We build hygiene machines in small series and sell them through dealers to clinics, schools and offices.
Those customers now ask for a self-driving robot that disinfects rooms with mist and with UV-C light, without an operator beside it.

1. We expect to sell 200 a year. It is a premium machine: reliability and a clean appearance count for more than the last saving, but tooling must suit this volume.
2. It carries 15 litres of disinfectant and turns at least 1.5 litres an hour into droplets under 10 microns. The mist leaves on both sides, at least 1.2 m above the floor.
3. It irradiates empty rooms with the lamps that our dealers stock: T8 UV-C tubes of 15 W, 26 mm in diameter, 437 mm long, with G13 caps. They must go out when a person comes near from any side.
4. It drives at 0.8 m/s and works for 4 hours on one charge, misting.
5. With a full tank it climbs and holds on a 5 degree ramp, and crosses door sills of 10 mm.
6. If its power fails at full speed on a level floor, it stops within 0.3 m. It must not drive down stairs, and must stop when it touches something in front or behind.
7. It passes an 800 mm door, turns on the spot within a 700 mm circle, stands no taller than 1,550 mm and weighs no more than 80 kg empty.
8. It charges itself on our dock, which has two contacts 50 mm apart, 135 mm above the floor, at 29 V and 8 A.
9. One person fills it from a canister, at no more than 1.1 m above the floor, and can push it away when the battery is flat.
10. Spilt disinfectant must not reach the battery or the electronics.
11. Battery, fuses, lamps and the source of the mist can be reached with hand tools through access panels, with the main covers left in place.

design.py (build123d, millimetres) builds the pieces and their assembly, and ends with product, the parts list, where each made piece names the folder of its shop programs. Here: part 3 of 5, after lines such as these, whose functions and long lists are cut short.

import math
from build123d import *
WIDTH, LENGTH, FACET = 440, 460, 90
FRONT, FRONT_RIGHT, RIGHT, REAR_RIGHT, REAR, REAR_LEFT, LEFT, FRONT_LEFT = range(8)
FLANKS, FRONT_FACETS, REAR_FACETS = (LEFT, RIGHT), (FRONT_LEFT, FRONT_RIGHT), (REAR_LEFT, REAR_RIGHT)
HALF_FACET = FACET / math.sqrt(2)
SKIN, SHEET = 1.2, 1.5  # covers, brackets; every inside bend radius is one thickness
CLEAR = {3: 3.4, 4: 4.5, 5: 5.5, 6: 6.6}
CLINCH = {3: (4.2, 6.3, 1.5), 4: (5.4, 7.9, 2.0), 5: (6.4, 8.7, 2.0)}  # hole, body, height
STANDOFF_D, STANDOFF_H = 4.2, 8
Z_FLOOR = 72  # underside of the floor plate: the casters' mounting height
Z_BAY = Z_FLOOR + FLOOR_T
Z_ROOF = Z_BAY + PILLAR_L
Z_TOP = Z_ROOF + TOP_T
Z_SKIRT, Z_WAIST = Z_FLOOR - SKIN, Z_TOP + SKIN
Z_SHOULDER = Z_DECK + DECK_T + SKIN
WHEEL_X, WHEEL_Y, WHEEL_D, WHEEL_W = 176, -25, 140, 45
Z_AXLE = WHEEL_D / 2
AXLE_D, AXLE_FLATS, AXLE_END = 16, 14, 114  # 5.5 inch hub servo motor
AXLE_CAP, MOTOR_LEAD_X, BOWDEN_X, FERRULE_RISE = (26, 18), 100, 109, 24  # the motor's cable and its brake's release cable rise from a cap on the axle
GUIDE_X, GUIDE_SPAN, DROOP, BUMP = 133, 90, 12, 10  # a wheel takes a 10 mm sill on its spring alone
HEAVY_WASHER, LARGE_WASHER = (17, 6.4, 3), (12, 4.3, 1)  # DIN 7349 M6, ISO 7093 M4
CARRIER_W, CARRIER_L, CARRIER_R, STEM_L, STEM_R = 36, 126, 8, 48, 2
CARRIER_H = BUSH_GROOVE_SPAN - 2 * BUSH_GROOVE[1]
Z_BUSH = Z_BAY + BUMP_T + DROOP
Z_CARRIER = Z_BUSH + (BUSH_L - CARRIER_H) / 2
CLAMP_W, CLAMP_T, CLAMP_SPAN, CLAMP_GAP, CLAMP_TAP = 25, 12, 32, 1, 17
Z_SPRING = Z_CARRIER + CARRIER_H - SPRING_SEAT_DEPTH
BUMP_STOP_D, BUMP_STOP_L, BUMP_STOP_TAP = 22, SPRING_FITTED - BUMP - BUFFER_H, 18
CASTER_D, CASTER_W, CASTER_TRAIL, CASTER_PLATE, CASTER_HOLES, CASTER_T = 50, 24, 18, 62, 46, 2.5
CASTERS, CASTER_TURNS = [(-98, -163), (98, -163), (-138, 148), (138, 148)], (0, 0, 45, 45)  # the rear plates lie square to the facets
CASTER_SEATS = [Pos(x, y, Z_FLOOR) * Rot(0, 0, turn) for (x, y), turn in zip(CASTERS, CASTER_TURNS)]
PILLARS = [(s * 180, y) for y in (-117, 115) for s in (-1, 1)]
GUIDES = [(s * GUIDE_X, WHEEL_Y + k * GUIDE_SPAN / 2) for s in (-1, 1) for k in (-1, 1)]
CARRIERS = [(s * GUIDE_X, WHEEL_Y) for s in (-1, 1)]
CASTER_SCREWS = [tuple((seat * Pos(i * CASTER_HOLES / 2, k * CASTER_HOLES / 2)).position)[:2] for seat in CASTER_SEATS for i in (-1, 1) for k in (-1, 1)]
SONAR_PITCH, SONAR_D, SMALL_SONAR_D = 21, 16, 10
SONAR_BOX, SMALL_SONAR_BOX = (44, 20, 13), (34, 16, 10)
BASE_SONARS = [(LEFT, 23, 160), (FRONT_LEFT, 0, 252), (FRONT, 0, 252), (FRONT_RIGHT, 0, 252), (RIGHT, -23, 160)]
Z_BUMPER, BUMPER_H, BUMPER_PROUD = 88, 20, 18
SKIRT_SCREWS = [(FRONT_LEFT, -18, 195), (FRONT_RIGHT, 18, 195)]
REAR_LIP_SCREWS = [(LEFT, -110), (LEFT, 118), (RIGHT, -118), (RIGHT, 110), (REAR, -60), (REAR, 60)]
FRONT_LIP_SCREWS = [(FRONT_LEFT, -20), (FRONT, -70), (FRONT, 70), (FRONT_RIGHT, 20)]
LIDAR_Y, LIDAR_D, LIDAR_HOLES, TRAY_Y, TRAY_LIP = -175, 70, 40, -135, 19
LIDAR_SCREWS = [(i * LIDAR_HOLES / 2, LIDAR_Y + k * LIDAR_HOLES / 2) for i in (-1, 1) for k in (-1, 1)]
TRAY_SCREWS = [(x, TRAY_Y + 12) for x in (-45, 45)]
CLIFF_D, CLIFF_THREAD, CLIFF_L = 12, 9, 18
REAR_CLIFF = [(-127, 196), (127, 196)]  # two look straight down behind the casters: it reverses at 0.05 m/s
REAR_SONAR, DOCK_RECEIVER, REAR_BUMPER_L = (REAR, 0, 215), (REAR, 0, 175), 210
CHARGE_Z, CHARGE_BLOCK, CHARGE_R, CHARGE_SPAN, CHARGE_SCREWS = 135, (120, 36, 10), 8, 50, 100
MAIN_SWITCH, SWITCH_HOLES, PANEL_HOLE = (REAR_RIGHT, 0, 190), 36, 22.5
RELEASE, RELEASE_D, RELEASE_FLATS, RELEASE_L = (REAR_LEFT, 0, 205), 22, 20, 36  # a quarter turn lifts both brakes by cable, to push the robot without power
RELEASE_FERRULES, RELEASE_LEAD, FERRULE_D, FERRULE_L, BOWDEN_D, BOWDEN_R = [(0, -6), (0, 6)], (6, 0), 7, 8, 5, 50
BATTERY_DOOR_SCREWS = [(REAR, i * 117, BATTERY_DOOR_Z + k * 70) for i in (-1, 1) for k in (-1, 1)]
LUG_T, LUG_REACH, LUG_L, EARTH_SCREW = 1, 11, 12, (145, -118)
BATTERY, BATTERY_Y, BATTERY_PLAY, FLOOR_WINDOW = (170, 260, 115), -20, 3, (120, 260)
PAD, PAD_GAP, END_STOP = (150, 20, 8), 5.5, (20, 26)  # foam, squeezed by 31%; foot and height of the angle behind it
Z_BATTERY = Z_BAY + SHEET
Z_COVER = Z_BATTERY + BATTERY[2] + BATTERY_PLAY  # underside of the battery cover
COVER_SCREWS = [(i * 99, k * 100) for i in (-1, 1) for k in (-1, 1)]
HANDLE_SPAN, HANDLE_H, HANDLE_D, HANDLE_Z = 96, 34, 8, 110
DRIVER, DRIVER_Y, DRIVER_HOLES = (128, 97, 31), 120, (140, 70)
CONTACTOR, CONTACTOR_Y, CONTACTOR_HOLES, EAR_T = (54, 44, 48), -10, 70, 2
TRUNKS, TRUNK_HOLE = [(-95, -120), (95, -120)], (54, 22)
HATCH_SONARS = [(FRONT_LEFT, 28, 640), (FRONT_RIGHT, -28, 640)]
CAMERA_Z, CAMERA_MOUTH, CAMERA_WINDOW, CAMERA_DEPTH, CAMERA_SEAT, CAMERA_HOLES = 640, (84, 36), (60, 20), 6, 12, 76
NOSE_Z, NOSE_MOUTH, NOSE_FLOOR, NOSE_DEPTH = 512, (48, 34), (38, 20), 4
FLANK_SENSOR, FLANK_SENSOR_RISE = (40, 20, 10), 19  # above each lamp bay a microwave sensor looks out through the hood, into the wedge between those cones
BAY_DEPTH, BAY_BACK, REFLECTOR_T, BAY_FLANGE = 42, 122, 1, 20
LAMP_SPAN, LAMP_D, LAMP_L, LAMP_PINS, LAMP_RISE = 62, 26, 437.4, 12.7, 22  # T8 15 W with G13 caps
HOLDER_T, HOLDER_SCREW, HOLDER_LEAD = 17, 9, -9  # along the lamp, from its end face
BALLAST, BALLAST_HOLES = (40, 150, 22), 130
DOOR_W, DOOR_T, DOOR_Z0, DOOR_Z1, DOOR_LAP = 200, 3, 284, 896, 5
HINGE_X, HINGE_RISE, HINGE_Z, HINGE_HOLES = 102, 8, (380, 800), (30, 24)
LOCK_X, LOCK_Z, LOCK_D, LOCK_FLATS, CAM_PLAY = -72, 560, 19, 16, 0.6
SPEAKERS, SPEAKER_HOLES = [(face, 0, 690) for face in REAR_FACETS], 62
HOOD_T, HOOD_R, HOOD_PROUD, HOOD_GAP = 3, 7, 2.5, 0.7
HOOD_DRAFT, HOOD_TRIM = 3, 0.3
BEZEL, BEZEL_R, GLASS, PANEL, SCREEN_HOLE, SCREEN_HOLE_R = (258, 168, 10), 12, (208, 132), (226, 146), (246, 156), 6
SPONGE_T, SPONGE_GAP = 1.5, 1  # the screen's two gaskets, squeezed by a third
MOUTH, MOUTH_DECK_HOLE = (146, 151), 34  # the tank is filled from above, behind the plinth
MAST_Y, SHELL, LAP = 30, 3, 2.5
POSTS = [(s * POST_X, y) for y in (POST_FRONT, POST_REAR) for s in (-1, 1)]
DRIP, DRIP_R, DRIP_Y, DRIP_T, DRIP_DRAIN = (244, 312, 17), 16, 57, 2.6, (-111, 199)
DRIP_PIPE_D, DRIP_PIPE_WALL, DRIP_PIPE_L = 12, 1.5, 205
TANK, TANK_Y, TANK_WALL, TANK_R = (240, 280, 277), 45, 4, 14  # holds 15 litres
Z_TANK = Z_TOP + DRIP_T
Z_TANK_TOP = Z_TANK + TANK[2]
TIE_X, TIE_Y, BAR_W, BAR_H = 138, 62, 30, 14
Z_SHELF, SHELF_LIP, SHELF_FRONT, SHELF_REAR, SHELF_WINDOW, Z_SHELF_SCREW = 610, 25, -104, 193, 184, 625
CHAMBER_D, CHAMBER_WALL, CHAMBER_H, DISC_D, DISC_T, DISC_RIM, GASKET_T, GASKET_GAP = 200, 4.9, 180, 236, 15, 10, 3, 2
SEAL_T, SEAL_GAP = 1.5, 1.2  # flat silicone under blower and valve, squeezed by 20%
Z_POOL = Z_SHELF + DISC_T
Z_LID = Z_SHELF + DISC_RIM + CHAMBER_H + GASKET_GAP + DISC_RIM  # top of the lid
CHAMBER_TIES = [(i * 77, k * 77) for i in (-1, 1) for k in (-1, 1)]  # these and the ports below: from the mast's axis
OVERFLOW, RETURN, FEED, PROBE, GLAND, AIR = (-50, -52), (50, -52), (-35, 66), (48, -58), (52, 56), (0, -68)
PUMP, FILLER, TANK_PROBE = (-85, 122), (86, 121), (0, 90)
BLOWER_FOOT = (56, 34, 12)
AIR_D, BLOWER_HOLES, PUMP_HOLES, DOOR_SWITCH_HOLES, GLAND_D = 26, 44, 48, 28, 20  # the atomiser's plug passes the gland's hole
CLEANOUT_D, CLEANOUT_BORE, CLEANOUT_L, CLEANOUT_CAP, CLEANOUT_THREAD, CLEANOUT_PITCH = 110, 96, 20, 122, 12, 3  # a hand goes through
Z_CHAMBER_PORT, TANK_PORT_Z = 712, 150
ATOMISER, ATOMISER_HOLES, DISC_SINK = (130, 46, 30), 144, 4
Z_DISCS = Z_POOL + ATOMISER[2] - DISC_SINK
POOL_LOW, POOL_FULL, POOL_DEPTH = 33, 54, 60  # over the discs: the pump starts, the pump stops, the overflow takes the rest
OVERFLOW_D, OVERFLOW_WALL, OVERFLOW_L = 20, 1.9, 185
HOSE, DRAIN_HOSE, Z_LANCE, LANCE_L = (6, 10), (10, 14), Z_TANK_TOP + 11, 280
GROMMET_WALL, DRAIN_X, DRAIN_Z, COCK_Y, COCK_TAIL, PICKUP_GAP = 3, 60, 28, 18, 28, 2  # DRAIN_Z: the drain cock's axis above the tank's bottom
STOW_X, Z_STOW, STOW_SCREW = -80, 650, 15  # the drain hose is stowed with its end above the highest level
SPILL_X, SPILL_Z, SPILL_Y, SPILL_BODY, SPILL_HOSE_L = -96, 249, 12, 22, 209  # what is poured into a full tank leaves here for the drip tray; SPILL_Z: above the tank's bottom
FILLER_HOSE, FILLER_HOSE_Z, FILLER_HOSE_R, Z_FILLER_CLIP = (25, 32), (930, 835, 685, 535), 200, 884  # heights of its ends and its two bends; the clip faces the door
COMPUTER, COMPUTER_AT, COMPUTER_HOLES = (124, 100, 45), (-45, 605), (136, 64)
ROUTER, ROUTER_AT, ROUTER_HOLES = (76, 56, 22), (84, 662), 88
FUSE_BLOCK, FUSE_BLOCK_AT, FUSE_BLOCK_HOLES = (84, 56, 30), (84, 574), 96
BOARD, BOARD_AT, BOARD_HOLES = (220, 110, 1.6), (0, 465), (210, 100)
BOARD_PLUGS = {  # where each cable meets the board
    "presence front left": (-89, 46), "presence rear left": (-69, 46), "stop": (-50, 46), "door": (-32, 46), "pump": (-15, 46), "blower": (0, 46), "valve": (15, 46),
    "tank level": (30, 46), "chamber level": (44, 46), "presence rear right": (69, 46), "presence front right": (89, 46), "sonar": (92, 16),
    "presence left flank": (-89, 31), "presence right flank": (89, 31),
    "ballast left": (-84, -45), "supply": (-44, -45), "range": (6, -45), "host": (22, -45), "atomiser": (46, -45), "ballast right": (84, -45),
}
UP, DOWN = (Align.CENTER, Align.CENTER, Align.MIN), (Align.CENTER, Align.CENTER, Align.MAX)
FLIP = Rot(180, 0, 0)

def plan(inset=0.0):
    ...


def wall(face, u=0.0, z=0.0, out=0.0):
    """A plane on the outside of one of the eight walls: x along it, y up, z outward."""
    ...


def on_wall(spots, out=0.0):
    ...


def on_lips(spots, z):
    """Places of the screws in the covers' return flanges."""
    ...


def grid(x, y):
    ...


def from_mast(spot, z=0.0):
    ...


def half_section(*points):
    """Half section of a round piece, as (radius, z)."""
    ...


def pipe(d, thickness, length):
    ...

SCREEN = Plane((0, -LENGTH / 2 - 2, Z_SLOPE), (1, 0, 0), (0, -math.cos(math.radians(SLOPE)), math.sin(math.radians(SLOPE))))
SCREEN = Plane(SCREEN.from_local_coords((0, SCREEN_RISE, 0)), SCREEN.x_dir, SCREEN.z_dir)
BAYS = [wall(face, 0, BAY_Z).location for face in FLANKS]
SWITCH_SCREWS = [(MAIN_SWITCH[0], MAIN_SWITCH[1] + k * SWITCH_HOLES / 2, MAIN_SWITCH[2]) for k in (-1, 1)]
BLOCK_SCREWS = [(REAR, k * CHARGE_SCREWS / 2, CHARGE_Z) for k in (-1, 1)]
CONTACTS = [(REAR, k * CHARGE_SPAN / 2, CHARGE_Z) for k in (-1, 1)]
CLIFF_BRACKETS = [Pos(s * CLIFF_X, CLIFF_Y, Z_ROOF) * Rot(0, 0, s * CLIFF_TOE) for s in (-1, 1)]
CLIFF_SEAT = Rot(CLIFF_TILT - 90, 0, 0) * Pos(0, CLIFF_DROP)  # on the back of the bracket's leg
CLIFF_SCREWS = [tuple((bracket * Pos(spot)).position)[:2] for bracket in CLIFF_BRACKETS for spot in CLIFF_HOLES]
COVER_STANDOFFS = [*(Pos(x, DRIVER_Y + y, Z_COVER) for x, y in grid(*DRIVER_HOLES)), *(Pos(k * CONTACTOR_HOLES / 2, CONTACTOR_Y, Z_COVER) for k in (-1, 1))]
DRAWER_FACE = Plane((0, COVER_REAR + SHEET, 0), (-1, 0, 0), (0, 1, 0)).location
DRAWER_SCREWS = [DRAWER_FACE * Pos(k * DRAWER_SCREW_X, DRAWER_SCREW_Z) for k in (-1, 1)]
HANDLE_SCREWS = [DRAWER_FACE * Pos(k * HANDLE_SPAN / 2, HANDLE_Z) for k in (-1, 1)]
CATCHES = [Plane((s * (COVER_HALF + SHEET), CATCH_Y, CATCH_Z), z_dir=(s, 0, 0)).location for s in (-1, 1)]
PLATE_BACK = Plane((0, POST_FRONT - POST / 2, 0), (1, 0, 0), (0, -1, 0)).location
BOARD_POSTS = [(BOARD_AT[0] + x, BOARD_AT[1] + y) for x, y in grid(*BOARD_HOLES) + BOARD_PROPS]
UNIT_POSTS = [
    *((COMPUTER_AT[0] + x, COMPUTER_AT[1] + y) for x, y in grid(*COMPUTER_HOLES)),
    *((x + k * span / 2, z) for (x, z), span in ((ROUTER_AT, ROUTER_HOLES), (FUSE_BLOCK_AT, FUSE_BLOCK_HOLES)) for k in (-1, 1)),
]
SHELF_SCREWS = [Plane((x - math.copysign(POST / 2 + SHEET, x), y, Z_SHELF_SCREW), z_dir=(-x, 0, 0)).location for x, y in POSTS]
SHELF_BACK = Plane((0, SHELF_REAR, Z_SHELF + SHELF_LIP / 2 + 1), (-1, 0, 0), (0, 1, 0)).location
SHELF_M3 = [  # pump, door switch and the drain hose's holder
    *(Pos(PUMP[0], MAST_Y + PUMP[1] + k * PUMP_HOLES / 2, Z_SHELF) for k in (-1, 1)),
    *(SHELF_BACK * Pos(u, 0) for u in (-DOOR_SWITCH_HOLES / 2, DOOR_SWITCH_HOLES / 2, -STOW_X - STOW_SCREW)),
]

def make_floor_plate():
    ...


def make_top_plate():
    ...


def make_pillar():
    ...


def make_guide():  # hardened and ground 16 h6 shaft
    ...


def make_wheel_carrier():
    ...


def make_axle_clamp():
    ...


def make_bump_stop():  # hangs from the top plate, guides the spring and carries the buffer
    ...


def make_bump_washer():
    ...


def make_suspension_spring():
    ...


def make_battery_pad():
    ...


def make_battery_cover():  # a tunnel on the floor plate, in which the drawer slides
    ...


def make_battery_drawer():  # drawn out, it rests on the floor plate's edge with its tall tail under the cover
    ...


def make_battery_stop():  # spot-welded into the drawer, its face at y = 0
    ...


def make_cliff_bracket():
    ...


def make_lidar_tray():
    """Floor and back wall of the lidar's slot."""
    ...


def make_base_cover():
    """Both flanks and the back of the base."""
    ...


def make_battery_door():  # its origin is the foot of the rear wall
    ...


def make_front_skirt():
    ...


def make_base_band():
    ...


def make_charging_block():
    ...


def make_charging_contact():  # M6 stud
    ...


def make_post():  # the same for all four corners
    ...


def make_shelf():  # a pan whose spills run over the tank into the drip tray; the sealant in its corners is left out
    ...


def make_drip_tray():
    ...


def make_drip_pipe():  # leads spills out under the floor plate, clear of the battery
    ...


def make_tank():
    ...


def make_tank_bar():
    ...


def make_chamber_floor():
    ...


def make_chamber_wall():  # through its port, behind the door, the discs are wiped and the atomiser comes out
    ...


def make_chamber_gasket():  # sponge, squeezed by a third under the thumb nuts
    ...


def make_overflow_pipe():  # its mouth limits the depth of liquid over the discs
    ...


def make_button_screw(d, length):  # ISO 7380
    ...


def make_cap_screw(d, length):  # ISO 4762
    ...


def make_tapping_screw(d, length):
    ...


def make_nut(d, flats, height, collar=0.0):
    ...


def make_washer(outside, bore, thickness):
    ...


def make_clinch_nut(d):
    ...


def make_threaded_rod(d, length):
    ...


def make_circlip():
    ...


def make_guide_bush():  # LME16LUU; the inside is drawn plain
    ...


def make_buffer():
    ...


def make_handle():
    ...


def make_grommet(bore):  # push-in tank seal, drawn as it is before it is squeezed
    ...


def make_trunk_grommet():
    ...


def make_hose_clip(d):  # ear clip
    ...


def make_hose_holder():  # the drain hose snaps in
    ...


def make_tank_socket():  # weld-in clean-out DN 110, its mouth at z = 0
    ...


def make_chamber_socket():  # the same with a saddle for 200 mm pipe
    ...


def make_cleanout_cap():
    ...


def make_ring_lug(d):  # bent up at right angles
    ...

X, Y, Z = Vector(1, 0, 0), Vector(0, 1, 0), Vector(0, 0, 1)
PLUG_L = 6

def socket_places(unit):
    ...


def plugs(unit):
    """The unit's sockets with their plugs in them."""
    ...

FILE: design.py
def make_hub_wheel():
    """Rotor and grooved tyre of the hub motor; z points outward."""
    r, half = WHEEL_D / 2, WHEEL_W / 2
    with BuildPart() as wheel:
        Cylinder(r, WHEEL_W)
        fillet(wheel.edges().filter_by(GeomType.CIRCLE), 7)
        for z in (-10, 0, 10):
            revolve(half_section((r + 1, z - 1.5), (r + 1, z + 1.5), (r - 2.5, z + 1), (r - 2.5, z - 1)), Axis.Z, mode=Mode.SUBTRACT)
        revolve(half_section((20, half), (23, half - 2.5), (52, half - 2.5), (54, half)), Axis.Z, mode=Mode.SUBTRACT)
        with Locations((0, 0, half - 2.5)):
            with PolarLocations(45, 6):
                Cylinder(3, 2, align=UP)
        Cylinder(49.5, 33, mode=Mode.SUBTRACT)  # room for the stator
        Cylinder(22.1 / 2, WHEEL_W, align=DOWN, mode=Mode.SUBTRACT)
    return wheel.part


def make_hub_stator():
    shoulder, end = WHEEL_X - GUIDE_X - CARRIER_W / 2, WHEEL_X - AXLE_END
    with BuildPart() as stator:
        Cylinder(49.4, 32.8)
        Cylinder(22 / 2, shoulder, align=DOWN)
        with BuildSketch(Plane.XY.offset(-shoulder)):
            Circle(AXLE_D / 2)
            Rectangle(2 * AXLE_D, AXLE_FLATS, mode=Mode.INTERSECT)
        extrude(amount=shoulder - end)
        with Locations((0, 0, -end)):  # holds the bell crank that pulls the brake's release rod through the axle
            Cylinder(AXLE_CAP[0] / 2, AXLE_CAP[1], align=DOWN)
        with Locations(*[Pos(0, 0, x - WHEEL_X) * Rot(-90, 0, 0) for x in (MOTOR_LEAD_X, BOWDEN_X)]):
            Cylinder(FERRULE_D / 2, FERRULE_RISE, align=UP)
    return stator.part


def make_caster_plate():
    with BuildPart() as plate:
        with BuildSketch():
            RectangleRounded(CASTER_PLATE, CASTER_PLATE, 6)
            with GridLocations(CASTER_HOLES, CASTER_HOLES, 2, 2):
                Circle(CLEAR[6] / 2, mode=Mode.SUBTRACT)
        extrude(amount=-CASTER_T)
        revolve(half_section((0, -CASTER_T), (18, -CASTER_T), (18, -8), (5, -8), (5, -13.2), (9, -13.2), (9, -15), (0, -15)), Axis.Z)  # race and king pin
    return plate.part


def make_caster_fork():
    drop, gap = Z_FLOOR - CASTER_D / 2, CASTER_W / 2 + 1
    with BuildPart() as fork:
        revolve(half_section((5.05, -8.1), (21, -8.1), (24, -12), (24, -20), (21.5, -20), (21.5, -13.1), (5.05, -13.1)), Axis.Z)
        with BuildSketch(Plane.YZ.offset(gap), Plane.YZ.offset(-gap - 2.5)):
            Polygon((19, -18), (-19, -18), (-CASTER_TRAIL - 10, -30), (-CASTER_TRAIL - 8, -drop), (-CASTER_TRAIL + 4, -drop - 7), (12, -34), align=None)
            with Locations((-CASTER_TRAIL, -drop)):
                Circle(8.2)
        extrude(amount=2.5)
        with Locations(Pos(0, -CASTER_TRAIL, -drop) * Rot(0, 90, 0)):
            Cylinder(3, 2 * gap + 5)
            for way in (-1, 1):
                with Locations((0, 0, way * (gap + 3.5))):
                    Cylinder(5, 2)
    return fork.part


def make_caster_wheel():
    with BuildPart() as wheel:
        Cylinder(CASTER_D / 2, CASTER_W)
        fillet(wheel.edges().filter_by(GeomType.CIRCLE), 5)
        Cylinder(7, CASTER_W + 1.6)
        Hole(6.1 / 2)
    return wheel.part


def make_bumper():
    """Rubber safety edge with a contact strip inside."""
    with BuildPart() as bumper:
        with BuildSketch() as rim:
            Polygon(*plan(-BUMPER_PROUD), align=None)
            fillet(rim.vertices().group_by(Axis.Y)[0], 70)
        extrude(amount=BUMPER_H)
        for face, way in zip(FRONT_FACETS, (-1, 1)):
            end = wall(face, way * (HALF_FACET - 2))
            split(bisect_by=Plane(end.origin, z_dir=end.x_dir * way), keep=Keep.BOTTOM)
        fillet(bumper.edges().filter_by(lambda edge: edge.center().Y < FACET - LENGTH / 2 - 20 and abs(edge.center().Z - BUMPER_H / 2) > 1), 8)
        with BuildSketch() as skirt:
            Polygon(*plan(), align=None)
            fillet(skirt.vertices(), 2 * SKIN)
        extrude(amount=BUMPER_H, mode=Mode.SUBTRACT)
    return bumper.part


def make_rear_bumper():  # the same safety edge, straight
    with BuildPart() as bumper:
        Box(REAR_BUMPER_L, BUMPER_H, BUMPER_PROUD, align=UP)
        fillet(bumper.edges().filter_by(Axis.X).group_by(Axis.Z)[-1], 8)
    return bumper.part


def make_battery():
    with BuildPart() as battery:
        Box(*BATTERY, align=UP)
        fillet(battery.edges(), 4)
        with Locations((0, 0, BATTERY[2])):  # carrying handle, sunk into the lid
            Box(90, 120, 36, align=DOWN, mode=Mode.SUBTRACT)
            Box(20, 120, 10, align=DOWN)
        add(plugs("Battery"))
    return battery.part


def cased(unit, size, holes, d, fins=0):
    """An electronic unit on a mounting plate with ears."""
    with BuildPart() as case:
        with BuildSketch():
            RectangleRounded(*size[:2], 3)
        extrude(amount=size[2])
        with BuildSketch():
            RectangleRounded(max(size[0], 2 * holes[-1][0] + 2.6 * d), max(size[1], 2 * holes[-1][1] + 2.6 * d), 3)
        extrude(amount=EAR_T)
        if fins:
            with Locations((0, 0, size[2])):
                with GridLocations(size[0] / (fins + 1), 0, fins, 1):
                    Box(5, size[1], 6, align=DOWN, mode=Mode.SUBTRACT)
        with Locations(*holes):
            Hole(CLEAR[d] / 2, EAR_T)
        add(plugs(unit))
    return case.part


def make_motor_driver():
    return cased("Motor driver", DRIVER, grid(*DRIVER_HOLES), 3, fins=11)


def make_computer():
    return cased("Computer", COMPUTER, grid(*COMPUTER_HOLES), 3, fins=11)


def make_router():
    return cased("Router", ROUTER, [(k * ROUTER_HOLES / 2, 0) for k in (-1, 1)], 3)


def make_fuse_block():
    with BuildPart() as block:
        add(cased("Fuse block", FUSE_BLOCK, [(k * FUSE_BLOCK_HOLES / 2, 0) for k in (-1, 1)], 3))
        with Locations((0, 0, FUSE_BLOCK[2])):  # the blade fuses face the hatch
            with GridLocations(10, 0, 7, 1):
                Box(5, 19, 8, align=UP)
    return block.part


def make_contactor():
    return cased("Contactor", CONTACTOR, [(k * CONTACTOR_HOLES / 2, 0) for k in (-1, 1)], 3)


def make_main_switch():  # for a 22 mm panel hole
    with BuildPart() as switch:
        Box(48, 44, 34, align=DOWN)
        Cylinder(22 / 2, 5, align=UP)
        Box(5, 20, 15, align=UP)
        with GridLocations(SWITCH_HOLES, 0, 2, 1):
            Hole(4 / 2, 11)
        add(plugs("Main switch"))
    return switch.part


def make_lidar():  # hangs by its foot
    with BuildPart() as lidar:
        revolve(half_section((0, 0), (LIDAR_D / 2, 0), (LIDAR_D / 2, -28), (28, -31), (28, -52), (24, -56), (0, -56)), Axis.Z)
        with GridLocations(LIDAR_HOLES, LIDAR_HOLES, 2, 2):
            Hole(3 / 2, 7)
        add(plugs("Lidar"))
    return lidar.part


def make_sonar(unit, case, d, proud):
    """Two ultrasonic transducers on a case that is bonded behind the skin."""
    with BuildPart() as sonar:
        Box(*case, align=DOWN)
        with GridLocations(SONAR_PITCH, 0, 2, 1):
            Cylinder(d / 2, proud, align=UP)
        with Locations((0, 0, proud)):
            with GridLocations(SONAR_PITCH, 0, 2, 1):
                Hole(0.3 * d, 1)
        add(plugs(unit))
    return sonar.part


def make_presence_sensor():  # M16 x 1
    with BuildPart() as sensor:
        Cylinder(9, 4, align=UP)
        fillet(sensor.edges().group_by(Axis.Z)[-1], 3)
        Cylinder(16 / 2, 24, align=DOWN)
    return sensor.part


def make_flank_sensor():  # bonded behind the hood's side wall
    with BuildPart() as sensor:
        with BuildSketch():
            RectangleRounded(*FLANK_SENSOR[:2], 2)
        extrude(amount=-FLANK_SENSOR[2])
        add(plugs("Flank sensor"))
    return sensor.part


def make_release_body():  # M22 x 1
    with BuildPart() as body:
        Cylinder(30 / 2, 3, align=UP)
        with BuildSketch():
            Circle(RELEASE_D / 2)
            Rectangle(RELEASE_FLATS, 2 * RELEASE_D, mode=Mode.INTERSECT)
        extrude(amount=-RELEASE_L)
        with BuildSketch(Plane.XY.offset(-RELEASE_L)):
            with Locations(*RELEASE_FERRULES):
                Circle(FERRULE_D / 2)
        extrude(amount=-FERRULE_L)
        Hole(11.1 / 2, 20.1)
        with BuildSketch(Plane.XY.offset(-3.1)):  # the lever's lug runs a quarter turn in here
            with Locations((-1, -1)):
                Rectangle(9, 9, align=(Align.MIN, Align.MIN))
            Circle(7.2, mode=Mode.INTERSECT)
        extrude(amount=3.2, mode=Mode.SUBTRACT)
    return body.part


def make_release_lever():  # upright while the brakes work
    with BuildPart() as lever:
        with BuildSketch(Plane.XY.offset(3.2)):
            Circle(10)
            SlotOverall(60, 8, rotation=90)
        extrude(amount=13)
        with Locations((0, 0, 3.2)):
            Cylinder(11 / 2, 23.2, align=DOWN)
        with Locations((5, 0, -1.5)):
            Box(4, 2, 3)
    return lever.part


def make_range_sensor():  # M8 x 1
    with BuildPart() as sensor:
        Cylinder(5, 1.5, align=UP)
        Cylinder(8 / 2, 22, align=DOWN)
    return sensor.part


def make_cliff_sensor():  # M12 x 1
    with BuildPart() as sensor:
        with BuildSketch():
            RegularPolygon(17 / 2, 6, major_radius=False)
        extrude(amount=4)
        Cylinder(5.5, CLIFF_L, align=UP)
        Cylinder(CLIFF_D / 2, CLIFF_THREAD, align=DOWN)
    return sensor.part


def make_camera():
    with BuildPart() as camera:
        Box(66, 26, 22, align=DOWN)
        Box(CAMERA_HOLES + 10, 14, EAR_T, align=DOWN)
        with GridLocations(20, 0, 3, 1):
            Cylinder(5, 3, align=UP)
        with GridLocations(CAMERA_HOLES, 0, 2, 1):
            Hole(CLEAR[3] / 2, EAR_T)
        add(plugs("Camera"))
    return camera.part


def make_touch_panel():
    with BuildPart() as panel:
        with Locations((0, 0, -HOOD_T)):
            Box(*PANEL, BEZEL[2] - 2 - SPONGE_GAP + HOOD_T, align=UP)
        Box(190, 110, 26, align=DOWN)  # its computer and amplifier
        add(plugs("Touch panel"))
    return panel.part


def make_stop_button():  # for a 22 mm panel hole
    with BuildPart() as button:
        revolve(half_section((0, -52), (10, -52), (10, -16), (11, -16), (11, 0), (14, 0), (14, 4), (10, 4), (10, 6), (16, 6), (16, 16), (13, 19), (0, 20)), Axis.Z)
    return button.part


def make_speaker():
    with BuildPart() as speaker:
        with BuildSketch():
            Circle(26)
            SlotOverall(SPEAKER_HOLES + 10, 12, rotation=90)
        extrude(amount=-4)
        revolve(half_section((0, -4), (24, -4), (16, -11), (16, -22), (0, -22)), Axis.Z)
        Cone(8, 22, 6, align=DOWN, mode=Mode.SUBTRACT)
        with GridLocations(0, SPEAKER_HOLES, 1, 2):
            Hole(3 / 2, 4)
        add(plugs("Speaker"))
    return speaker.part


def make_lamp():  # T8 tube with G13 caps
    with BuildPart() as lamp:
        Cylinder(LAMP_D / 2 - 0.3, LAMP_L - 2)
        for way in (-1, 1):
            with Locations((0, 0, way * (LAMP_L / 2 - 6))):
                Cylinder(LAMP_D / 2, 12)
        with GridLocations(LAMP_PINS, 0, 2, 1):
            Cylinder(2.4 / 2, LAMP_L + 14)
    return lamp.part


def make_lamp_holder():
    """G13 twist holder with a shroud. It stands on z = 0, and the lamp lies toward -y."""
    with BuildPart() as holder:
        with BuildSketch(Plane.XZ.offset(-HOLDER_T)):
            with Locations((0, LAMP_RISE)):
                Circle(18)
            Rectangle(32, LAMP_RISE, align=(Align.CENTER, Align.MIN))
        extrude(amount=2 * HOLDER_T)
        with BuildSketch(Plane.XZ):
            with Locations((0, LAMP_RISE + 10)):
                SlotCenterToCenter(20, LAMP_D + 1, rotation=90)
        extrude(amount=HOLDER_T, mode=Mode.SUBTRACT)
        with BuildSketch(Plane.XZ):  # the pins go in by the slot and turn a quarter
            with Locations((0, LAMP_RISE)):
                Circle(LAMP_PINS / 2 + 0.8)
                Circle(LAMP_PINS / 2 - 1.3, mode=Mode.SUBTRACT)
                with GridLocations(LAMP_PINS, 0, 2, 1):  # notches of the contact springs
                    Circle(2.4 / 2)
            with Locations((0, LAMP_RISE - LAMP_PINS / 2 - 1.3)):
                Rectangle(3, 30, align=(Align.CENTER, Align.MIN))
        extrude(amount=-7.5, mode=Mode.SUBTRACT)
        with Locations((0, HOLDER_LEAD)):  # the leads' spigot also clocks it
            Cylinder(8 / 2, 3, align=DOWN)
        with Locations((0, HOLDER_SCREW)):
            Hole(3 / 2, 9)
    return holder.part


def make_ballast():
    with BuildPart() as ballast:
        Box(BALLAST[0], BALLAST[1] - 34, BALLAST[2], align=DOWN)
        Box(*BALLAST[:2], 5, align=DOWN)
        with GridLocations(0, BALLAST_HOLES, 1, 2):
            Hole(3 / 2)
        add(plugs("Ballast"))
    return ballast.part


def hinge_leaf(side, thickness, knuckles):
    with BuildPart() as leaf:
        with Locations((side * 13.65, -thickness / 2)):
            Box(16.7, thickness, 40)
        for z, length in knuckles:
            with Locations((0, 0, z)):
                Cylinder(5, length)
                with Locations((side * 3, -2.5)):
                    Box(6, 5, length)
        with Locations(*[Pos(side * HINGE_HOLES[0] / 2, 0, k * HINGE_HOLES[1] / 2) * Rot(-90, 0, 0) for k in (-1, 1)]):
            CounterSinkHole(CLEAR[4] / 2, 9 / 2, thickness, 90)
    return leaf.part


def make_frame_leaf():
    with BuildPart() as leaf:
        add(hinge_leaf(1, HINGE_RISE, [(-15.05, 9.9), (15.05, 9.9)]))
        Cylinder(2, 40)
    return leaf.part

def make_door_leaf():
    with BuildPart() as leaf:
        add(hinge_leaf(-1, HINGE_RISE - DOOR_T, [(0, 20)]))
        Hole(4.1 / 2)
    return leaf.part


def make_lock_body():  # M19 x 1
    with BuildPart() as body:
        Cylinder(23 / 2, 3, align=UP)
        with BuildSketch():
            Circle(LOCK_D / 2)
            Rectangle(LOCK_FLATS, 2 * LOCK_D, mode=Mode.INTERSECT)
        extrude(amount=-12)
        Hole(11.1 / 2)
        with BuildSketch(Plane.XY.offset(-3.1)):  # the plug's lug runs a quarter turn in here
            with Locations((-1, -1)):
                Rectangle(9, 9, align=(Align.MIN, Align.MIN))
            Circle(7.2, mode=Mode.INTERSECT)
        extrude(amount=3.2, mode=Mode.SUBTRACT)
    return body.part


def make_lock_plug():
    with BuildPart() as plug:
        with Locations((0, 0, 3)):
            Cylinder(11 / 2, 15.2, align=DOWN)
            Box(1.5, 7, 5, align=DOWN, mode=Mode.SUBTRACT)
        with Locations((5, 0, -1.5)):
            Box(4, 2, 3)
        Box(7, 7, 14, align=DOWN)
        with Locations((0, 0, -14)):
            Hole(4 / 2, 8)
    return plug.part


def make_lock_cam():
    grip = -DOOR_T - SKIN - CAM_PLAY
    with BuildPart() as cam:
        with BuildSketch(Plane.XZ):
            Polygon((-8, -14.2), (19, -14.2), (19, grip - 2), (36, grip - 2), (36, grip), (17, grip), (17, -12.2), (-8, -12.2), align=None)
        extrude(amount=7, both=True)
        Box(7.1, 7.1, 40, mode=Mode.SUBTRACT)
    return cam.part


def make_door_switch():  # its plunger is drawn pressed by 5 of its 8 mm, 3 past its switching point
    with BuildPart() as switch:
        Box(18, 18, 25, align=UP)
        Box(DOOR_SWITCH_HOLES + 10, 12, EAR_T, align=UP)
        Cylinder(3, LENGTH / 2 - SHELF_REAR, align=UP)
        with GridLocations(DOOR_SWITCH_HOLES, 0, 2, 1):
            Hole(CLEAR[3] / 2)
        add(plugs("Door switch"))
    return switch.part


def make_atomiser():
    with BuildPart() as atomiser:
        with BuildSketch():
            RectangleRounded(*ATOMISER[:2], 10)
        extrude(amount=ATOMISER[2])
        with BuildSketch():
            SlotOverall(ATOMISER_HOLES + 14, 14)
        extrude(amount=EAR_T)
        with GridLocations(ATOMISER_HOLES, 0, 2, 1):
            Hole(CLEAR[4] / 2)
        with Locations((0, 0, ATOMISER[2])):
            with GridLocations(40, 0, 3, 1):
                CounterBoreHole(10, 14, 1, DISC_SINK)
        with Locations(Pos(GLAND[0], 0, 15) * Rot(-90, 0, 0)):
            Cylinder(5, ATOMISER[1] / 2 + 4, align=UP)
    return atomiser.part


def make_blower():
    with BuildPart() as blower:
        with BuildSketch():
            RectangleRounded(*BLOWER_FOOT[:2], 4)
        extrude(amount=BLOWER_FOOT[2])
        Box(30, 30, 52, align=UP)
        with Locations(Pos(-22, 0, 52) * Rot(90, 0, 0)):
            Cylinder(37, 30)
            Cylinder(30, 23, align=UP)  # filter holder
            Cylinder(35, 26, mode=Mode.SUBTRACT)
            Cylinder(24, 21, align=UP, mode=Mode.SUBTRACT)
            with GridLocations(7, 0, 5, 1):
                Box(4, 36, 23, align=UP, mode=Mode.SUBTRACT)
            with Locations((0, 0, -13)):  # impeller
                Cylinder(13, 18, align=UP)
                Cylinder(30, 2, align=UP)
                with PolarLocations(26, 12):
                    Box(7, 1, 24, rotation=(0, 0, 25), align=UP)
        Cylinder(AIR_D / 2 - 1, 30, align=UP, mode=Mode.SUBTRACT)
        with GridLocations(BLOWER_HOLES, 0, 2, 1):
            Hole(4 / 2, 10)
        add(plugs("Blower"))
    return blower.part


def make_pump():
    tail = HOSE[0] / 2 + 0.2
    with BuildPart() as pump:
        revolve(half_section((2, -26), (tail - 0.5, -26), (tail, -24), (tail, -8), (6, -8), (6, 0), (17, 0), (17, 70), (6, 70), (6, 78), (tail, 78), (tail, 94), (tail - 0.5, 96), (2, 96)), Axis.Z)
        with BuildSketch():
            SlotOverall(PUMP_HOLES + 10, 16, rotation=90)
            Circle(4, mode=Mode.SUBTRACT)
            with GridLocations(0, PUMP_HOLES, 1, 2):
                Circle(CLEAR[3] / 2, mode=Mode.SUBTRACT)
        extrude(amount=EAR_T)
        add(plugs("Pump"))
    return pump.part


def make_strainer():  # a rigid suction lance, as smooth as its grommet's bore
    tube, tail = HOSE[1] / 2, HOSE[0] / 2 + 0.2
    with BuildPart() as strainer:
        revolve(half_section((0, -LANCE_L), (tube - 1, -LANCE_L), (tube, 2 - LANCE_L), (tube, 0), (tail, 0), (tail, 14), (2, 14), (2, 2 - LANCE_L), (0, 2 - LANCE_L)), Axis.Z)
        with Locations(*[Pos(0, 0, z - LANCE_L) * Rot(0, 0, 15 * z) for z in (6, 10, 14)]):
            Box(12, 2.5, 2.5, mode=Mode.SUBTRACT)
    return strainer.part


def make_return_valve():  # shut without current; M12 x 1.5 inlet
    with BuildPart() as valve:
        revolve(half_section((0, -90), (HOSE[1] / 2 - 1, -90), (HOSE[1] / 2, -88), (HOSE[1] / 2, -40), (12, -40), (12, 0), (6, 0), (6, 16), (0, 16)), Axis.Z)
        with Locations((-22, 0, -26)):
            Box(32, 24, 26)
        with Locations((0, 0, -24)):
            Cylinder(3, 40, align=UP, mode=Mode.SUBTRACT)
        with Locations((0, 0, -28)):
            Cylinder(3, 70, align=DOWN, mode=Mode.SUBTRACT)
        add(plugs("Return valve"))
    return valve.part


def make_level_probe(low, high):
    """Two floats on a stem with reed contacts, this far below its head."""
    length = low + 14
    with BuildPart() as probe:
        revolve(half_section((0, 6), (13, 6), (13, 0), (OVERFLOW_D / 2, 0), (OVERFLOW_D / 2, -13), (OVERFLOW_D / 2 - 1, -15), (4, -15), (4, -length), (0, -length)), Axis.Z)
        with Locations((0, 0, -low), (0, 0, -high)):
            Cylinder(9, 14)
    return probe.part


def make_cock_body():  # an angle cock: in along y from the tank's wall, out toward -x
    tail = DRAIN_HOSE[0] / 2 + 0.2
    with BuildPart() as body:
        with Locations(Rot(90, 0, 0)):  # the barb locks behind the grommet
            add(revolve(half_section((0, -COCK_Y), (HOSE[1] / 2, -COCK_Y), (HOSE[1] / 2, 8.2), (HOSE[1] / 2 + 1, 8.2), (tail, 13), (tail, COCK_TAIL), (0, COCK_TAIL)), Axis.Z, mode=Mode.PRIVATE))
        with Locations((0, COCK_Y)):
            Cylinder(tail, COCK_TAIL + 4, rotation=(0, -90, 0), align=UP)
            Cylinder(10, 20)
            Cylinder(12.1 / 2, 16.2, mode=Mode.SUBTRACT)
            Cylinder(6.1 / 2, 10, align=UP, mode=Mode.SUBTRACT)
            for turn in ((90, 0, 0), (0, -90, 0)):
                Cylinder(3, COCK_Y + COCK_TAIL, rotation=turn, align=UP, mode=Mode.SUBTRACT)
            with Locations((5.5, -5.5, 10), (-5.5, 5.5, 10)):  # stops of the lever
                Box(3, 3, 4, align=UP)
    return body.part


def make_spill_valve():  # in along y from the tank's wall, out downward; its poppet holds the blower's 5 mbar
    tail, spigot = DRAIN_HOSE[0] / 2 + 0.2, HOSE[1] / 2
    with BuildPart() as valve:
        with Locations(Rot(90, 0, 0)):  # the barb locks behind the grommet
            add(revolve(half_section((0, -SPILL_Y), (spigot, -SPILL_Y), (spigot, 8.2), (spigot + 1, 8.2), (spigot - 0.5, 13), (0, 13)), Axis.Z, mode=Mode.PRIVATE))
        with Locations((0, SPILL_Y)):
            add(revolve(half_section((0, 8), (8, 8), (8, -SPILL_BODY), (tail, -SPILL_BODY), (tail, -SPILL_BODY - 16), (0, -SPILL_BODY - 16)), Axis.Z, mode=Mode.PRIVATE))
            Cylinder(3.5, 30, rotation=(90, 0, 0), align=UP, mode=Mode.SUBTRACT)
        with Locations((0, SPILL_Y, -8)):
            Cylinder(3.5, 40, align=DOWN, mode=Mode.SUBTRACT)
    return valve.part


def make_cock_plug():
    with BuildPart() as plug:
        Cylinder(12 / 2, 16)
        Cylinder(6 / 2, 11, align=UP)
        with BuildSketch(Plane((10, 0, 10.5))):
            SlotOverall(28, 8)
        extrude(amount=4)
        Box(6, 6, 6, mode=Mode.SUBTRACT)
        for turn in ((-90, 0, 0), (0, -90, 0)):
            Cylinder(3, 10, rotation=turn, align=UP, mode=Mode.SUBTRACT)
    return plug.part


def hose(path, size):
    with BuildPart() as tube:
        with BuildSketch(Plane(path @ 0, z_dir=path % 0)):
            Circle(size[1] / 2)
            Circle(size[0] / 2, mode=Mode.SUBTRACT)
        sweep(path=path)
    return tube.part


def make_suction_hose():
    return pipe(HOSE[1], (HOSE[1] - HOSE[0]) / 2, Z_SHELF - 8 - Z_LANCE)


def make_feed_hose():
    start, end, top = Vector(from_mast(PUMP, Z_SHELF + 78)), Vector(from_mast(FEED, Z_LID - 35)), Z_LID + 25
    with BuildLine() as path:
        rise = Line(start, (start.X, start.Y, top))
        bow = TangentArc(rise @ 1, (end.X, end.Y, top), tangent=Z)
        Line(bow @ 1, end)
    return hose(path.wire(), HOSE)


def make_filler_hose():
    with BuildLine() as path:
        FilletPolyline(*[(*spot, z) for spot, z in zip([MOUTH] * 2 + [from_mast(FILLER)[:2]] * 2, FILLER_HOSE_Z)], radius=FILLER_HOSE_R)
    return hose(path.wire(), FILLER_HOSE)


def make_spill_hose():
    return pipe(DRAIN_HOSE[1], (DRAIN_HOSE[1] - DRAIN_HOSE[0]) / 2, SPILL_HOSE_L)


def make_pickup():  # draws from the tank's floor; from the cock's origin
    with BuildLine() as path:
        FilletPolyline((0, 12 - COCK_TAIL, 0), (0, -COCK_TAIL - 14, 0), (0, -COCK_TAIL - 14, TANK_WALL + PICKUP_GAP - DRAIN_Z), radius=12)
    return hose(path.wire(), DRAIN_HOSE)


def make_drain_hose():  # let down over the door's sill, it siphons the tank dry; from the cock's origin
    with BuildLine() as path:
        FilletPolyline((-14, COCK_Y, 0), (STOW_X - DRAIN_X, COCK_Y, 0), (STOW_X - DRAIN_X, COCK_Y, Z_STOW - Z_TANK - DRAIN_Z), radius=45)
    return hose(path.wire(), DRAIN_HOSE)


# ======== Places

OUT, IN = Rot(0, 0, 0), FLIP  # a screw that goes in from outside, or from inside


def level(spots, z, turn=OUT):
    return [Pos(x, y, z) * turn for x, y in spots]


def shifted(places, z, turn=OUT):
    return [place * Pos(0, 0, z) * turn for place in places]


MAST = Pos(0, MAST_Y)
HUBS = [Plane((s * WHEEL_X, WHEEL_Y, Z_AXLE), (0, s, 0), (s, 0, 0)).location for s in (-1, 1)]
Z_CLAMP = Z_AXLE - AXLE_FLATS / 2 - CLAMP_T
STRUTS = PILLARS + GUIDES
LOCK = wall(REAR, -LOCK_X, LOCK_Z, DOOR_T).location
NUT_H = 5.2  # ISO 4032 M6
LUGS = [place * IN * Rot(0, 0, -90) for place in on_wall(CONTACTS, SHEET - NUT_H)]
EARTH_LUG = Pos(*EARTH_SCREW, Z_BAY) * Rot(0, 0, 180)
COCK = Pos(DRAIN_X, TANK_Y + TANK[1] / 2, Z_TANK + DRAIN_Z)
SPILL = Pos(SPILL_X, TANK_Y + TANK[1] / 2, Z_TANK + SPILL_Z)
CLEANOUTS = [Plane((0, y + CLEANOUT_L, z), (-1, 0, 0), (0, 1, 0)).location for y, z in ((TANK_Y + TANK[1] / 2, Z_TANK + TANK_PORT_Z), (MAST_Y + CHAMBER_D / 2, Z_CHAMBER_PORT))]
BATTERY_ENDS = [Pos(0, BATTERY_Y, Z_BATTERY) * Rot(0, 0, turn) * Pos(0, BATTERY[1] / 2 + PAD_GAP) for turn in (180, 0)]
CLIFF_SENSORS = [bracket * CLIFF_SEAT for bracket in CLIFF_BRACKETS] + level(REAR_CLIFF, Z_BAY)
BOARD_FACE = PLATE_BACK * Pos(*BOARD_AT, STANDOFF_H)
Z_PROBE = Z_LID + 3
CLAMPS = [SCREEN.location * Pos(0, 0, -HOOD_T) * Rot(0, 0, turn) for turn in (0, 180)]
TANK_TIES = [(s * TIE_X, TIE_Y) for s in (-1, 1)]
TIES = [from_mast(tie)[:2] for tie in CHAMBER_TIES]
UNITS = {  # the electric units
    "Battery": [Pos(0, BATTERY_Y, Z_BATTERY)],
    "Main switch": on_wall([MAIN_SWITCH], -SKIN),
    "Contactor": [Pos(0, CONTACTOR_Y, Z_COVER + STANDOFF_H)],
    "Motor driver": [Pos(0, DRIVER_Y, Z_COVER + STANDOFF_H)],
    **{name: [PLATE_BACK * Pos(*at, STANDOFF_H)] for name, at in (("Fuse block", FUSE_BLOCK_AT), ("Router", ROUTER_AT), ("Computer", COMPUTER_AT))},
    "Lidar": [Pos(0, LIDAR_Y, Z_ROOF)],
    "Sonar": on_wall(BASE_SONARS, -SKIN) + on_wall([REAR_SONAR]),
    "Small sonar": on_wall(HATCH_SONARS) + on_wall([(FRONT, 0, NOSE_Z)], -NOSE_DEPTH),
    "Camera": on_wall([(FRONT, 0, CAMERA_Z)], SKIN - CAMERA_SEAT),
    "Touch panel": [SCREEN.location],
    "Speaker": on_wall(SPEAKERS, -SKIN),
    "Ballast": shifted(BAYS, -BAY_DEPTH - REFLECTOR_T),
    "Pump": [Pos(from_mast(PUMP, Z_SHELF))],
    "Return valve": [Pos(from_mast(RETURN, Z_SHELF - SEAL_GAP))],
    "Blower": [Pos(from_mast(AIR, Z_LID + SEAL_GAP))],
    "Door switch": [SHELF_BACK],
    "Flank sensor": [wall(face, 0, Z_SHOULDER, HOOD_PROUD).location * Rot(-HOOD_DRAFT, 0, 0) * Pos(0, FLANK_SENSOR_RISE, -HOOD_T) for face in FLANKS],
}


def plug(unit, name, copy=0):
    """Where a cable leaves a unit's plug; z points along the cable."""
    return UNITS[unit][copy] * socket_places(unit)[name] * Pos(0, 0, PLUG_L)


def board_plug(name):
    return BOARD_FACE * Pos(*BOARD_PLUGS[name], BOARD[2])


def tail(place, depth):
    """The lead at the back of a panel-mounted part."""
    return place * Pos(0, 0, -depth) * FLIP


def barrel(lug):
    return lug * Pos(LUG_REACH, 0, LUG_L)


def harness(d, finish, start, moves, end, radius=None):
    """A cable from plug to plug in bends of four diameters or more. Each move sets one coordinate, without a number to that of the far end; or moves lists the corners."""
    radius = radius or 4 * d
    here, there = ((place * Pos(0, 0, radius + 1)).position for place in (start, end))
    corners = [start.position, here]
    if isinstance(moves, str):
        for move in moves.split():
            axis = "xyz".index(move[0])
            corners.append(Vector(*(v if k != axis else float(move[1:] or tuple(there)[k]) for k, v in enumerate(corners[-1]))))
        corners[-1:] = [there, end.position]
    else:
        corners[1:] = [*(Vector(corner) for corner in moves), end.position]
    points = [(corners[0], corners[1] - corners[0])]
    for before, corner, after in zip(corners, corners[1:], corners[2:]):
        come, go = (corner - before).normalized(), (after - corner).normalized()
        reach = radius * math.tan(math.radians(come.get_angle(go)) / 2)
        if reach > 1:
            points += [(corner - come * reach, come), (corner + go * reach, go)]
    points.append((corners[-1], corners[-1] - corners[-2]))
    kept = [points[0], *(b for a, b, c in zip(points, points[1:], points[2:]) if (b[0] - a[0]).length > 2 and (c is not points[-1] or (c[0] - b[0]).length > 2)), points[-1]]
    return {"d": d, "finish": finish, "through": [["chassis", [round(v, 1) for v in at], [round(v, 3) for v in way.normalized()]] for at, way in kept]}


def twin(start, moves, end):
    """A red and a black lead side by side."""
    points = harness(3, None, start, moves, end)["through"]
    leads = []
    for finish, side in (("#b3231c rubber", 1), ("black rubber", -1)):
        shift, through = Vector(1, 1, 1) * 0.9 * side, []
        for k, (body, at, way) in enumerate(points):
            along = Vector(way) * shift.dot(Vector(way)) * (k in (0, len(points) - 1))
            through.append([body, [round(v, 1) for v in Vector(at) + shift - along], way])
        leads.append({"d": 1.6, "finish": finish, "through": through})
    return leads


if __name__ == "__main__":
    def copies(piece, places):
        return [place * piece for place in places]

    m3x6, m4x6, m4x8, m4x10, m5x12, m6x16, m6x20 = (make_button_screw(*size) for size in ((3, 6), (4, 6), (4, 8), (4, 10), (5, 12), (6, 16), (6, 20)))
    m6_nut, m16_nut = make_nut(6, 10, NUT_H), make_nut(16, 24, 8)
    small_tapping = make_tapping_screw(2.9, 9.5)
    clinch3, clinch4 = make_clinch_nut(3), make_clinch_nut(4)
    standoff, washer = pipe(STANDOFF_D, (STANDOFF_D - 3) / 2, STANDOFF_H), make_washer(*HEAVY_WASHER)
    small_grommet, grommet = make_grommet(HOSE[1]), make_grommet(OVERFLOW_D)
    assembly = Compound(children=[
        Pos(0, 0, Z_FLOOR) * make_floor_plate(),  # Floor plate-1
        Pos(0, 0, Z_ROOF) * make_top_plate(),  # Top plate-1
        *copies(make_pillar(), level(PILLARS, Z_BAY)),  # Pillar
        *copies(make_guide(), level(GUIDES, Z_BAY)),  # Guide
        *copies(washer, level(STRUTS, Z_FLOOR, IN) + level(STRUTS, Z_TOP)),  # Strut washer
        *copies(m6x16, level(STRUTS, Z_FLOOR - HEAVY_WASHER[2], IN) + level(STRUTS, Z_TOP + HEAVY_WASHER[2])),  # Strut screw
        *copies(make_bump_washer(), level(GUIDES, Z_BAY)),  # Bump washer
        *copies(make_suspension_spring(), level(CARRIERS, Z_SPRING)),  # Suspension spring
        *copies(make_bump_stop(), level(CARRIERS, Z_ROOF)),  # Bump stop
        *copies(m6x20, level(CARRIERS, Z_TOP)),  # Bump stop screw
        *copies(make_buffer(), level(CARRIERS, Z_ROOF - BUMP_STOP_L)),  # Buffer
        *copies(make_wheel_carrier(), level(CARRIERS, Z_CARRIER)),  # Wheel carrier
        *copies(make_guide_bush(), level(GUIDES, Z_BUSH)),  # Guide bush
        *copies(make_circlip(), level(GUIDES, Z_CARRIER + CARRIER_H) + level(GUIDES, Z_CARRIER, IN)),  # Circlip
        *copies(make_axle_clamp(), level(CARRIERS, Z_CLAMP)),  # Axle clamp
        *copies(make_cap_screw(6, 25), [Pos(x, y + k * CLAMP_SPAN / 2, Z_CLAMP) * IN for x, y in CARRIERS for k in (-1, 1)]),  # Clamp screw
        *copies(make_hub_stator(), HUBS),  # Hub stator
        *copies(make_hub_wheel(), HUBS),  # Hub wheel
        *copies(make_caster_plate(), CASTER_SEATS),  # Caster plate
        *copies(make_caster_fork(), level(CASTERS, Z_FLOOR)),  # Caster fork
        *copies(make_caster_wheel(), [Pos(x, y - CASTER_TRAIL, CASTER_D / 2) * Rot(0, 90, 0) for x, y in CASTERS]),  # Caster wheel
        *copies(make_button_screw(6, 8), level(CASTER_SCREWS, Z_FLOOR - CASTER_T, IN)),  # Caster screw
        *copies(make_cliff_sensor(), CLIFF_SENSORS),  # Cliff sensor
        *copies(make_cliff_bracket(), CLIFF_BRACKETS),  # Cliff bracket
        *copies(make_nut(CLIFF_D, 18, 6), shifted(CLIFF_SENSORS[:2], -SHEET, IN)),  # Cliff nut
        *copies(m4x6, level(CLIFF_SCREWS, Z_ROOF - SHEET, IN)),  # Cliff screw
        make_battery_drawer(),  # Battery drawer-1
        *copies(make_battery_stop(), BATTERY_ENDS),  # Battery stop
        *copies(make_battery_pad(), [end * Pos(0, 0, END_STOP[1] - PAD[1] / 2 - 1) * Rot(90, 0, 0) for end in BATTERY_ENDS]),  # Battery pad
        DRAWER_FACE * Pos(0, HANDLE_Z) * make_handle(),  # Drawer handle-1
        *copies(m4x8, shifted(HANDLE_SCREWS, -SHEET, IN)),  # Handle screw
        *copies(make_battery(), UNITS["Battery"]),  # Battery
        make_battery_cover(),  # Battery cover-1
        *copies(clinch4, shifted(DRAWER_SCREWS, -2 * SHEET, IN) + CATCHES + shifted(on_wall(BATTERY_DOOR_SCREWS), -SKIN, IN)),  # Base clinch nut
        *copies(m4x8, DRAWER_SCREWS),  # Battery screw
        *copies(m4x6, shifted(CATCHES, CLINCH[4][2])),  # Catch screw
        *copies(m4x6, level(COVER_SCREWS, Z_BAY + SHEET) + level([EARTH_SCREW], Z_BAY + LUG_T)),  # Floor screw
        EARTH_LUG * make_ring_lug(4),  # Earth lug-1
        *copies(standoff, COVER_STANDOFFS + [PLATE_BACK * Pos(spot) for spot in BOARD_POSTS + UNIT_POSTS]),  # Standoff
        *copies(m3x6, shifted(COVER_STANDOFFS, STANDOFF_H + EAR_T) + [PLATE_BACK * place for place in level(BOARD_POSTS, STANDOFF_H + BOARD[2]) + level(UNIT_POSTS, STANDOFF_H + EAR_T)]),  # Standoff screw
        *copies(make_motor_driver(), UNITS["Motor driver"]),  # Motor driver
        *copies(make_router(), UNITS["Router"]),  # Router
        *copies(make_computer(), UNITS["Computer"]),  # Computer
        *copies(make_fuse_block(), UNITS["Fuse block"]),  # Fuse block
        *copies(make_contactor(), UNITS["Contactor"]),  # Contactor
        *copies(make_lidar(), UNITS["Lidar"]),  # Lidar
        *copies(make_button_screw(3, 10), level(LIDAR_SCREWS, Z_TOP)),  # Lidar screw
        make_lidar_tray(),  # Lidar tray-1
        *copies(m4x6, level(TRAY_SCREWS, Z_ROOF - SHEET, IN)),  # Tray screw
        *copies(clinch3, shifted(on_wall(SKIRT_SCREWS), -SKIN - SHEET, IN)),  # Skirt clinch nut
        *copies(make_trunk_grommet(), level(TRUNKS, Z_TOP)),  # Trunk grommet
        make_base_cover(),  # Base cover-1
        make_front_skirt(),  # Front skirt-1
        make_base_band(),  # Base band-1
        *copies(m4x6, shifted(on_lips(FRONT_LIP_SCREWS, Z_SKIRT), 0, IN)),  # Cover screw
        *copies(make_cap_screw(4, 5), shifted(on_lips(REAR_LIP_SCREWS, Z_FLOOR), 0, IN)),  # Hem screw
        *copies(m3x6, on_wall(SKIRT_SCREWS)),  # Skirt screw
        Pos(0, 0, Z_BUMPER) * make_bumper(),  # Bumper-1
        *copies(make_sonar("Sonar", SONAR_BOX, SONAR_D, SKIN + 1), UNITS["Sonar"]),  # Sonar
        *copies(make_main_switch(), UNITS["Main switch"]),  # Main switch
        wall(*RELEASE) * make_release_body(),  # Release body-1
        wall(*RELEASE) * make_release_lever(),  # Release lever-1
        wall(*RELEASE, -SKIN).location * IN * make_nut(RELEASE_D, 27, 5),  # Release nut-1
        wall(REAR) * make_battery_door(),  # Battery door-1
        *copies(m4x6, on_wall(BATTERY_DOOR_SCREWS, SHEET)),  # Battery door screw
        *copies(m4x10, on_wall(SWITCH_SCREWS) + shifted(on_wall(BLOCK_SCREWS), 0, IN)),  # Rear screw
        wall(REAR, 0, Z_BUMPER + BUMPER_H / 2, SHEET) * make_rear_bumper(),  # Rear bumper-1
        wall(*DOCK_RECEIVER, SHEET) * make_presence_sensor(),  # Dock receiver-1
        wall(*DOCK_RECEIVER).location * IN * m16_nut,  # Dock nut-1
        wall(REAR, 0, CHARGE_Z, SHEET) * make_charging_block(),  # Charging block-1
        *copies(make_charging_contact(), on_wall(CONTACTS, SHEET + CHARGE_BLOCK[2])),  # Charging contact
        *copies(m6_nut, shifted(on_wall(CONTACTS), SHEET, IN) + shifted(LUGS, LUG_T)),  # Contact nut
        *copies(make_ring_lug(6), LUGS),  # Contact lug
        *copies(make_post(), level(POSTS, Z_TOP)),  # Post
        *copies(m6x16, level(POSTS, Z_ROOF, IN)),  # Post screw
        Pos(0, DRIP_Y, Z_TOP) * make_drip_tray(),  # Drip tray-1
        Pos(*DRIP_DRAIN, Z_TANK - DRIP_PIPE_L) * make_drip_pipe(),  # Drip pipe-1
        Pos(0, TANK_Y, Z_TANK) * make_tank(),  # Tank-1
        Pos(0, TIE_Y, Z_TANK_TOP) * make_tank_bar(),  # Tank bar-1
        *copies(make_threaded_rod(6, 305), level(TANK_TIES, Z_ROOF + 298)),  # Tank rod
        *copies(m6_nut, level(TANK_TIES, Z_ROOF, IN)),  # Rod nut
        *copies(make_nut(6, 10, 5.2, 1.8), level(TANK_TIES, Z_TANK_TOP + SHEET)),  # Tank nut
        *copies(make_grommet(FILLER_HOSE[1]), [Pos(from_mast(FILLER, z)) for z in (Z_TANK_TOP, Z_SHELF)]),  # Filler grommet
        *copies(grommet, [Pos(from_mast(OVERFLOW, Z_TANK_TOP)), Pos(from_mast(TANK_PROBE, Z_TANK_TOP)), Pos(from_mast(PROBE, Z_LID))]),  # Pipe grommet
        *copies(small_grommet, [Pos(from_mast(RETURN, Z_TANK_TOP)), Pos(from_mast(PUMP, Z_TANK_TOP)), Pos(from_mast(FEED, Z_LID)), COCK * Rot(-90, 0, 0), SPILL * Rot(-90, 0, 0)]),  # Hose grommet
        COCK * make_cock_body(),  # Cock body-1
        COCK * Pos(0, COCK_Y) * make_cock_plug(),  # Cock plug-1
        COCK * make_pickup(),  # Drain pickup-1
        COCK * make_drain_hose(),  # Drain hose-1
        SPILL * make_spill_valve(),  # Spill valve-1
        SPILL * Pos(0, SPILL_Y, -SPILL_BODY - SPILL_HOSE_L) * make_spill_hose(),  # Spill hose-1
        *copies(make_hose_clip(DRAIN_HOSE[1]), [COCK * Pos(-22, COCK_Y) * Rot(0, -90, 0), SPILL * Pos(0, SPILL_Y, -SPILL_BODY - 8) * Rot(0, 0, 180)]),  # Drain clip
        CLEANOUTS[0] * make_tank_socket(),  # Tank socket-1
        CLEANOUTS[1] * make_chamber_socket(),  # Chamber socket-1
        *copies(make_washer(CLEANOUT_D - 0.5, CLEANOUT_BORE, SEAL_T), shifted(CLEANOUTS, (SEAL_GAP - SEAL_T) / 2)),  # Cleanout seal
        *copies(make_cleanout_cap(), shifted(CLEANOUTS, SEAL_GAP)),  # Cleanout cap
        Pos(from_mast(TANK_PROBE, Z_TANK_TOP + 3)) * make_level_probe(246, 35),  # Tank probe-1
        make_shelf(),  # Shelf-1
        *copies(m5x12, SHELF_SCREWS),  # Shelf screw
        *copies(make_clinch_nut(5), level(TIES, Z_SHELF - SHEET, IN)),  # Tie clinch nut
        *copies(clinch3, shifted(SHELF_M3, -SHEET, IN)),  # Shelf clinch nut
        *copies(m3x6, shifted(SHELF_M3, EAR_T)),  # Shelf unit screw
        SHELF_BACK * Pos(-STOW_X, 0) * make_hose_holder(),  # Hose holder-1
        *copies(make_door_switch(), UNITS["Door switch"]),  # Door switch
        MAST * Pos(0, 0, Z_SHELF) * make_chamber_floor(),  # Chamber floor-1

        MAST * Pos(0, 0, Z_SHELF + DISC_RIM) * make_chamber_wall(),  # Chamber wall-1
        Pos(from_mast(OVERFLOW, Z_DISCS + POOL_DEPTH - OVERFLOW_L)) * make_overflow_pipe(),  # Overflow pipe-1
        *copies(make_return_valve(), UNITS["Return valve"]),  # Return valve
        UNITS["Return valve"][0] * Pos(0, 0, (SEAL_GAP - SEAL_T) / 2) * make_washer(24, 12, SEAL_T),  # Valve seal-1
        MAST * Pos(0, 0, Z_POOL) * make_atomiser(),  # Atomiser-1
        *copies(make_cap_screw(4, 10), [MAST * Pos(k * ATOMISER_HOLES / 2, 0, Z_POOL + EAR_T) for k in (-1, 1)]),  # Atomiser screw
        MAST * Pos(0, 0, Z_LID - DISC_RIM - (GASKET_T + GASKET_GAP) / 2) * make_chamber_gasket(),  # Chamber gasket-1
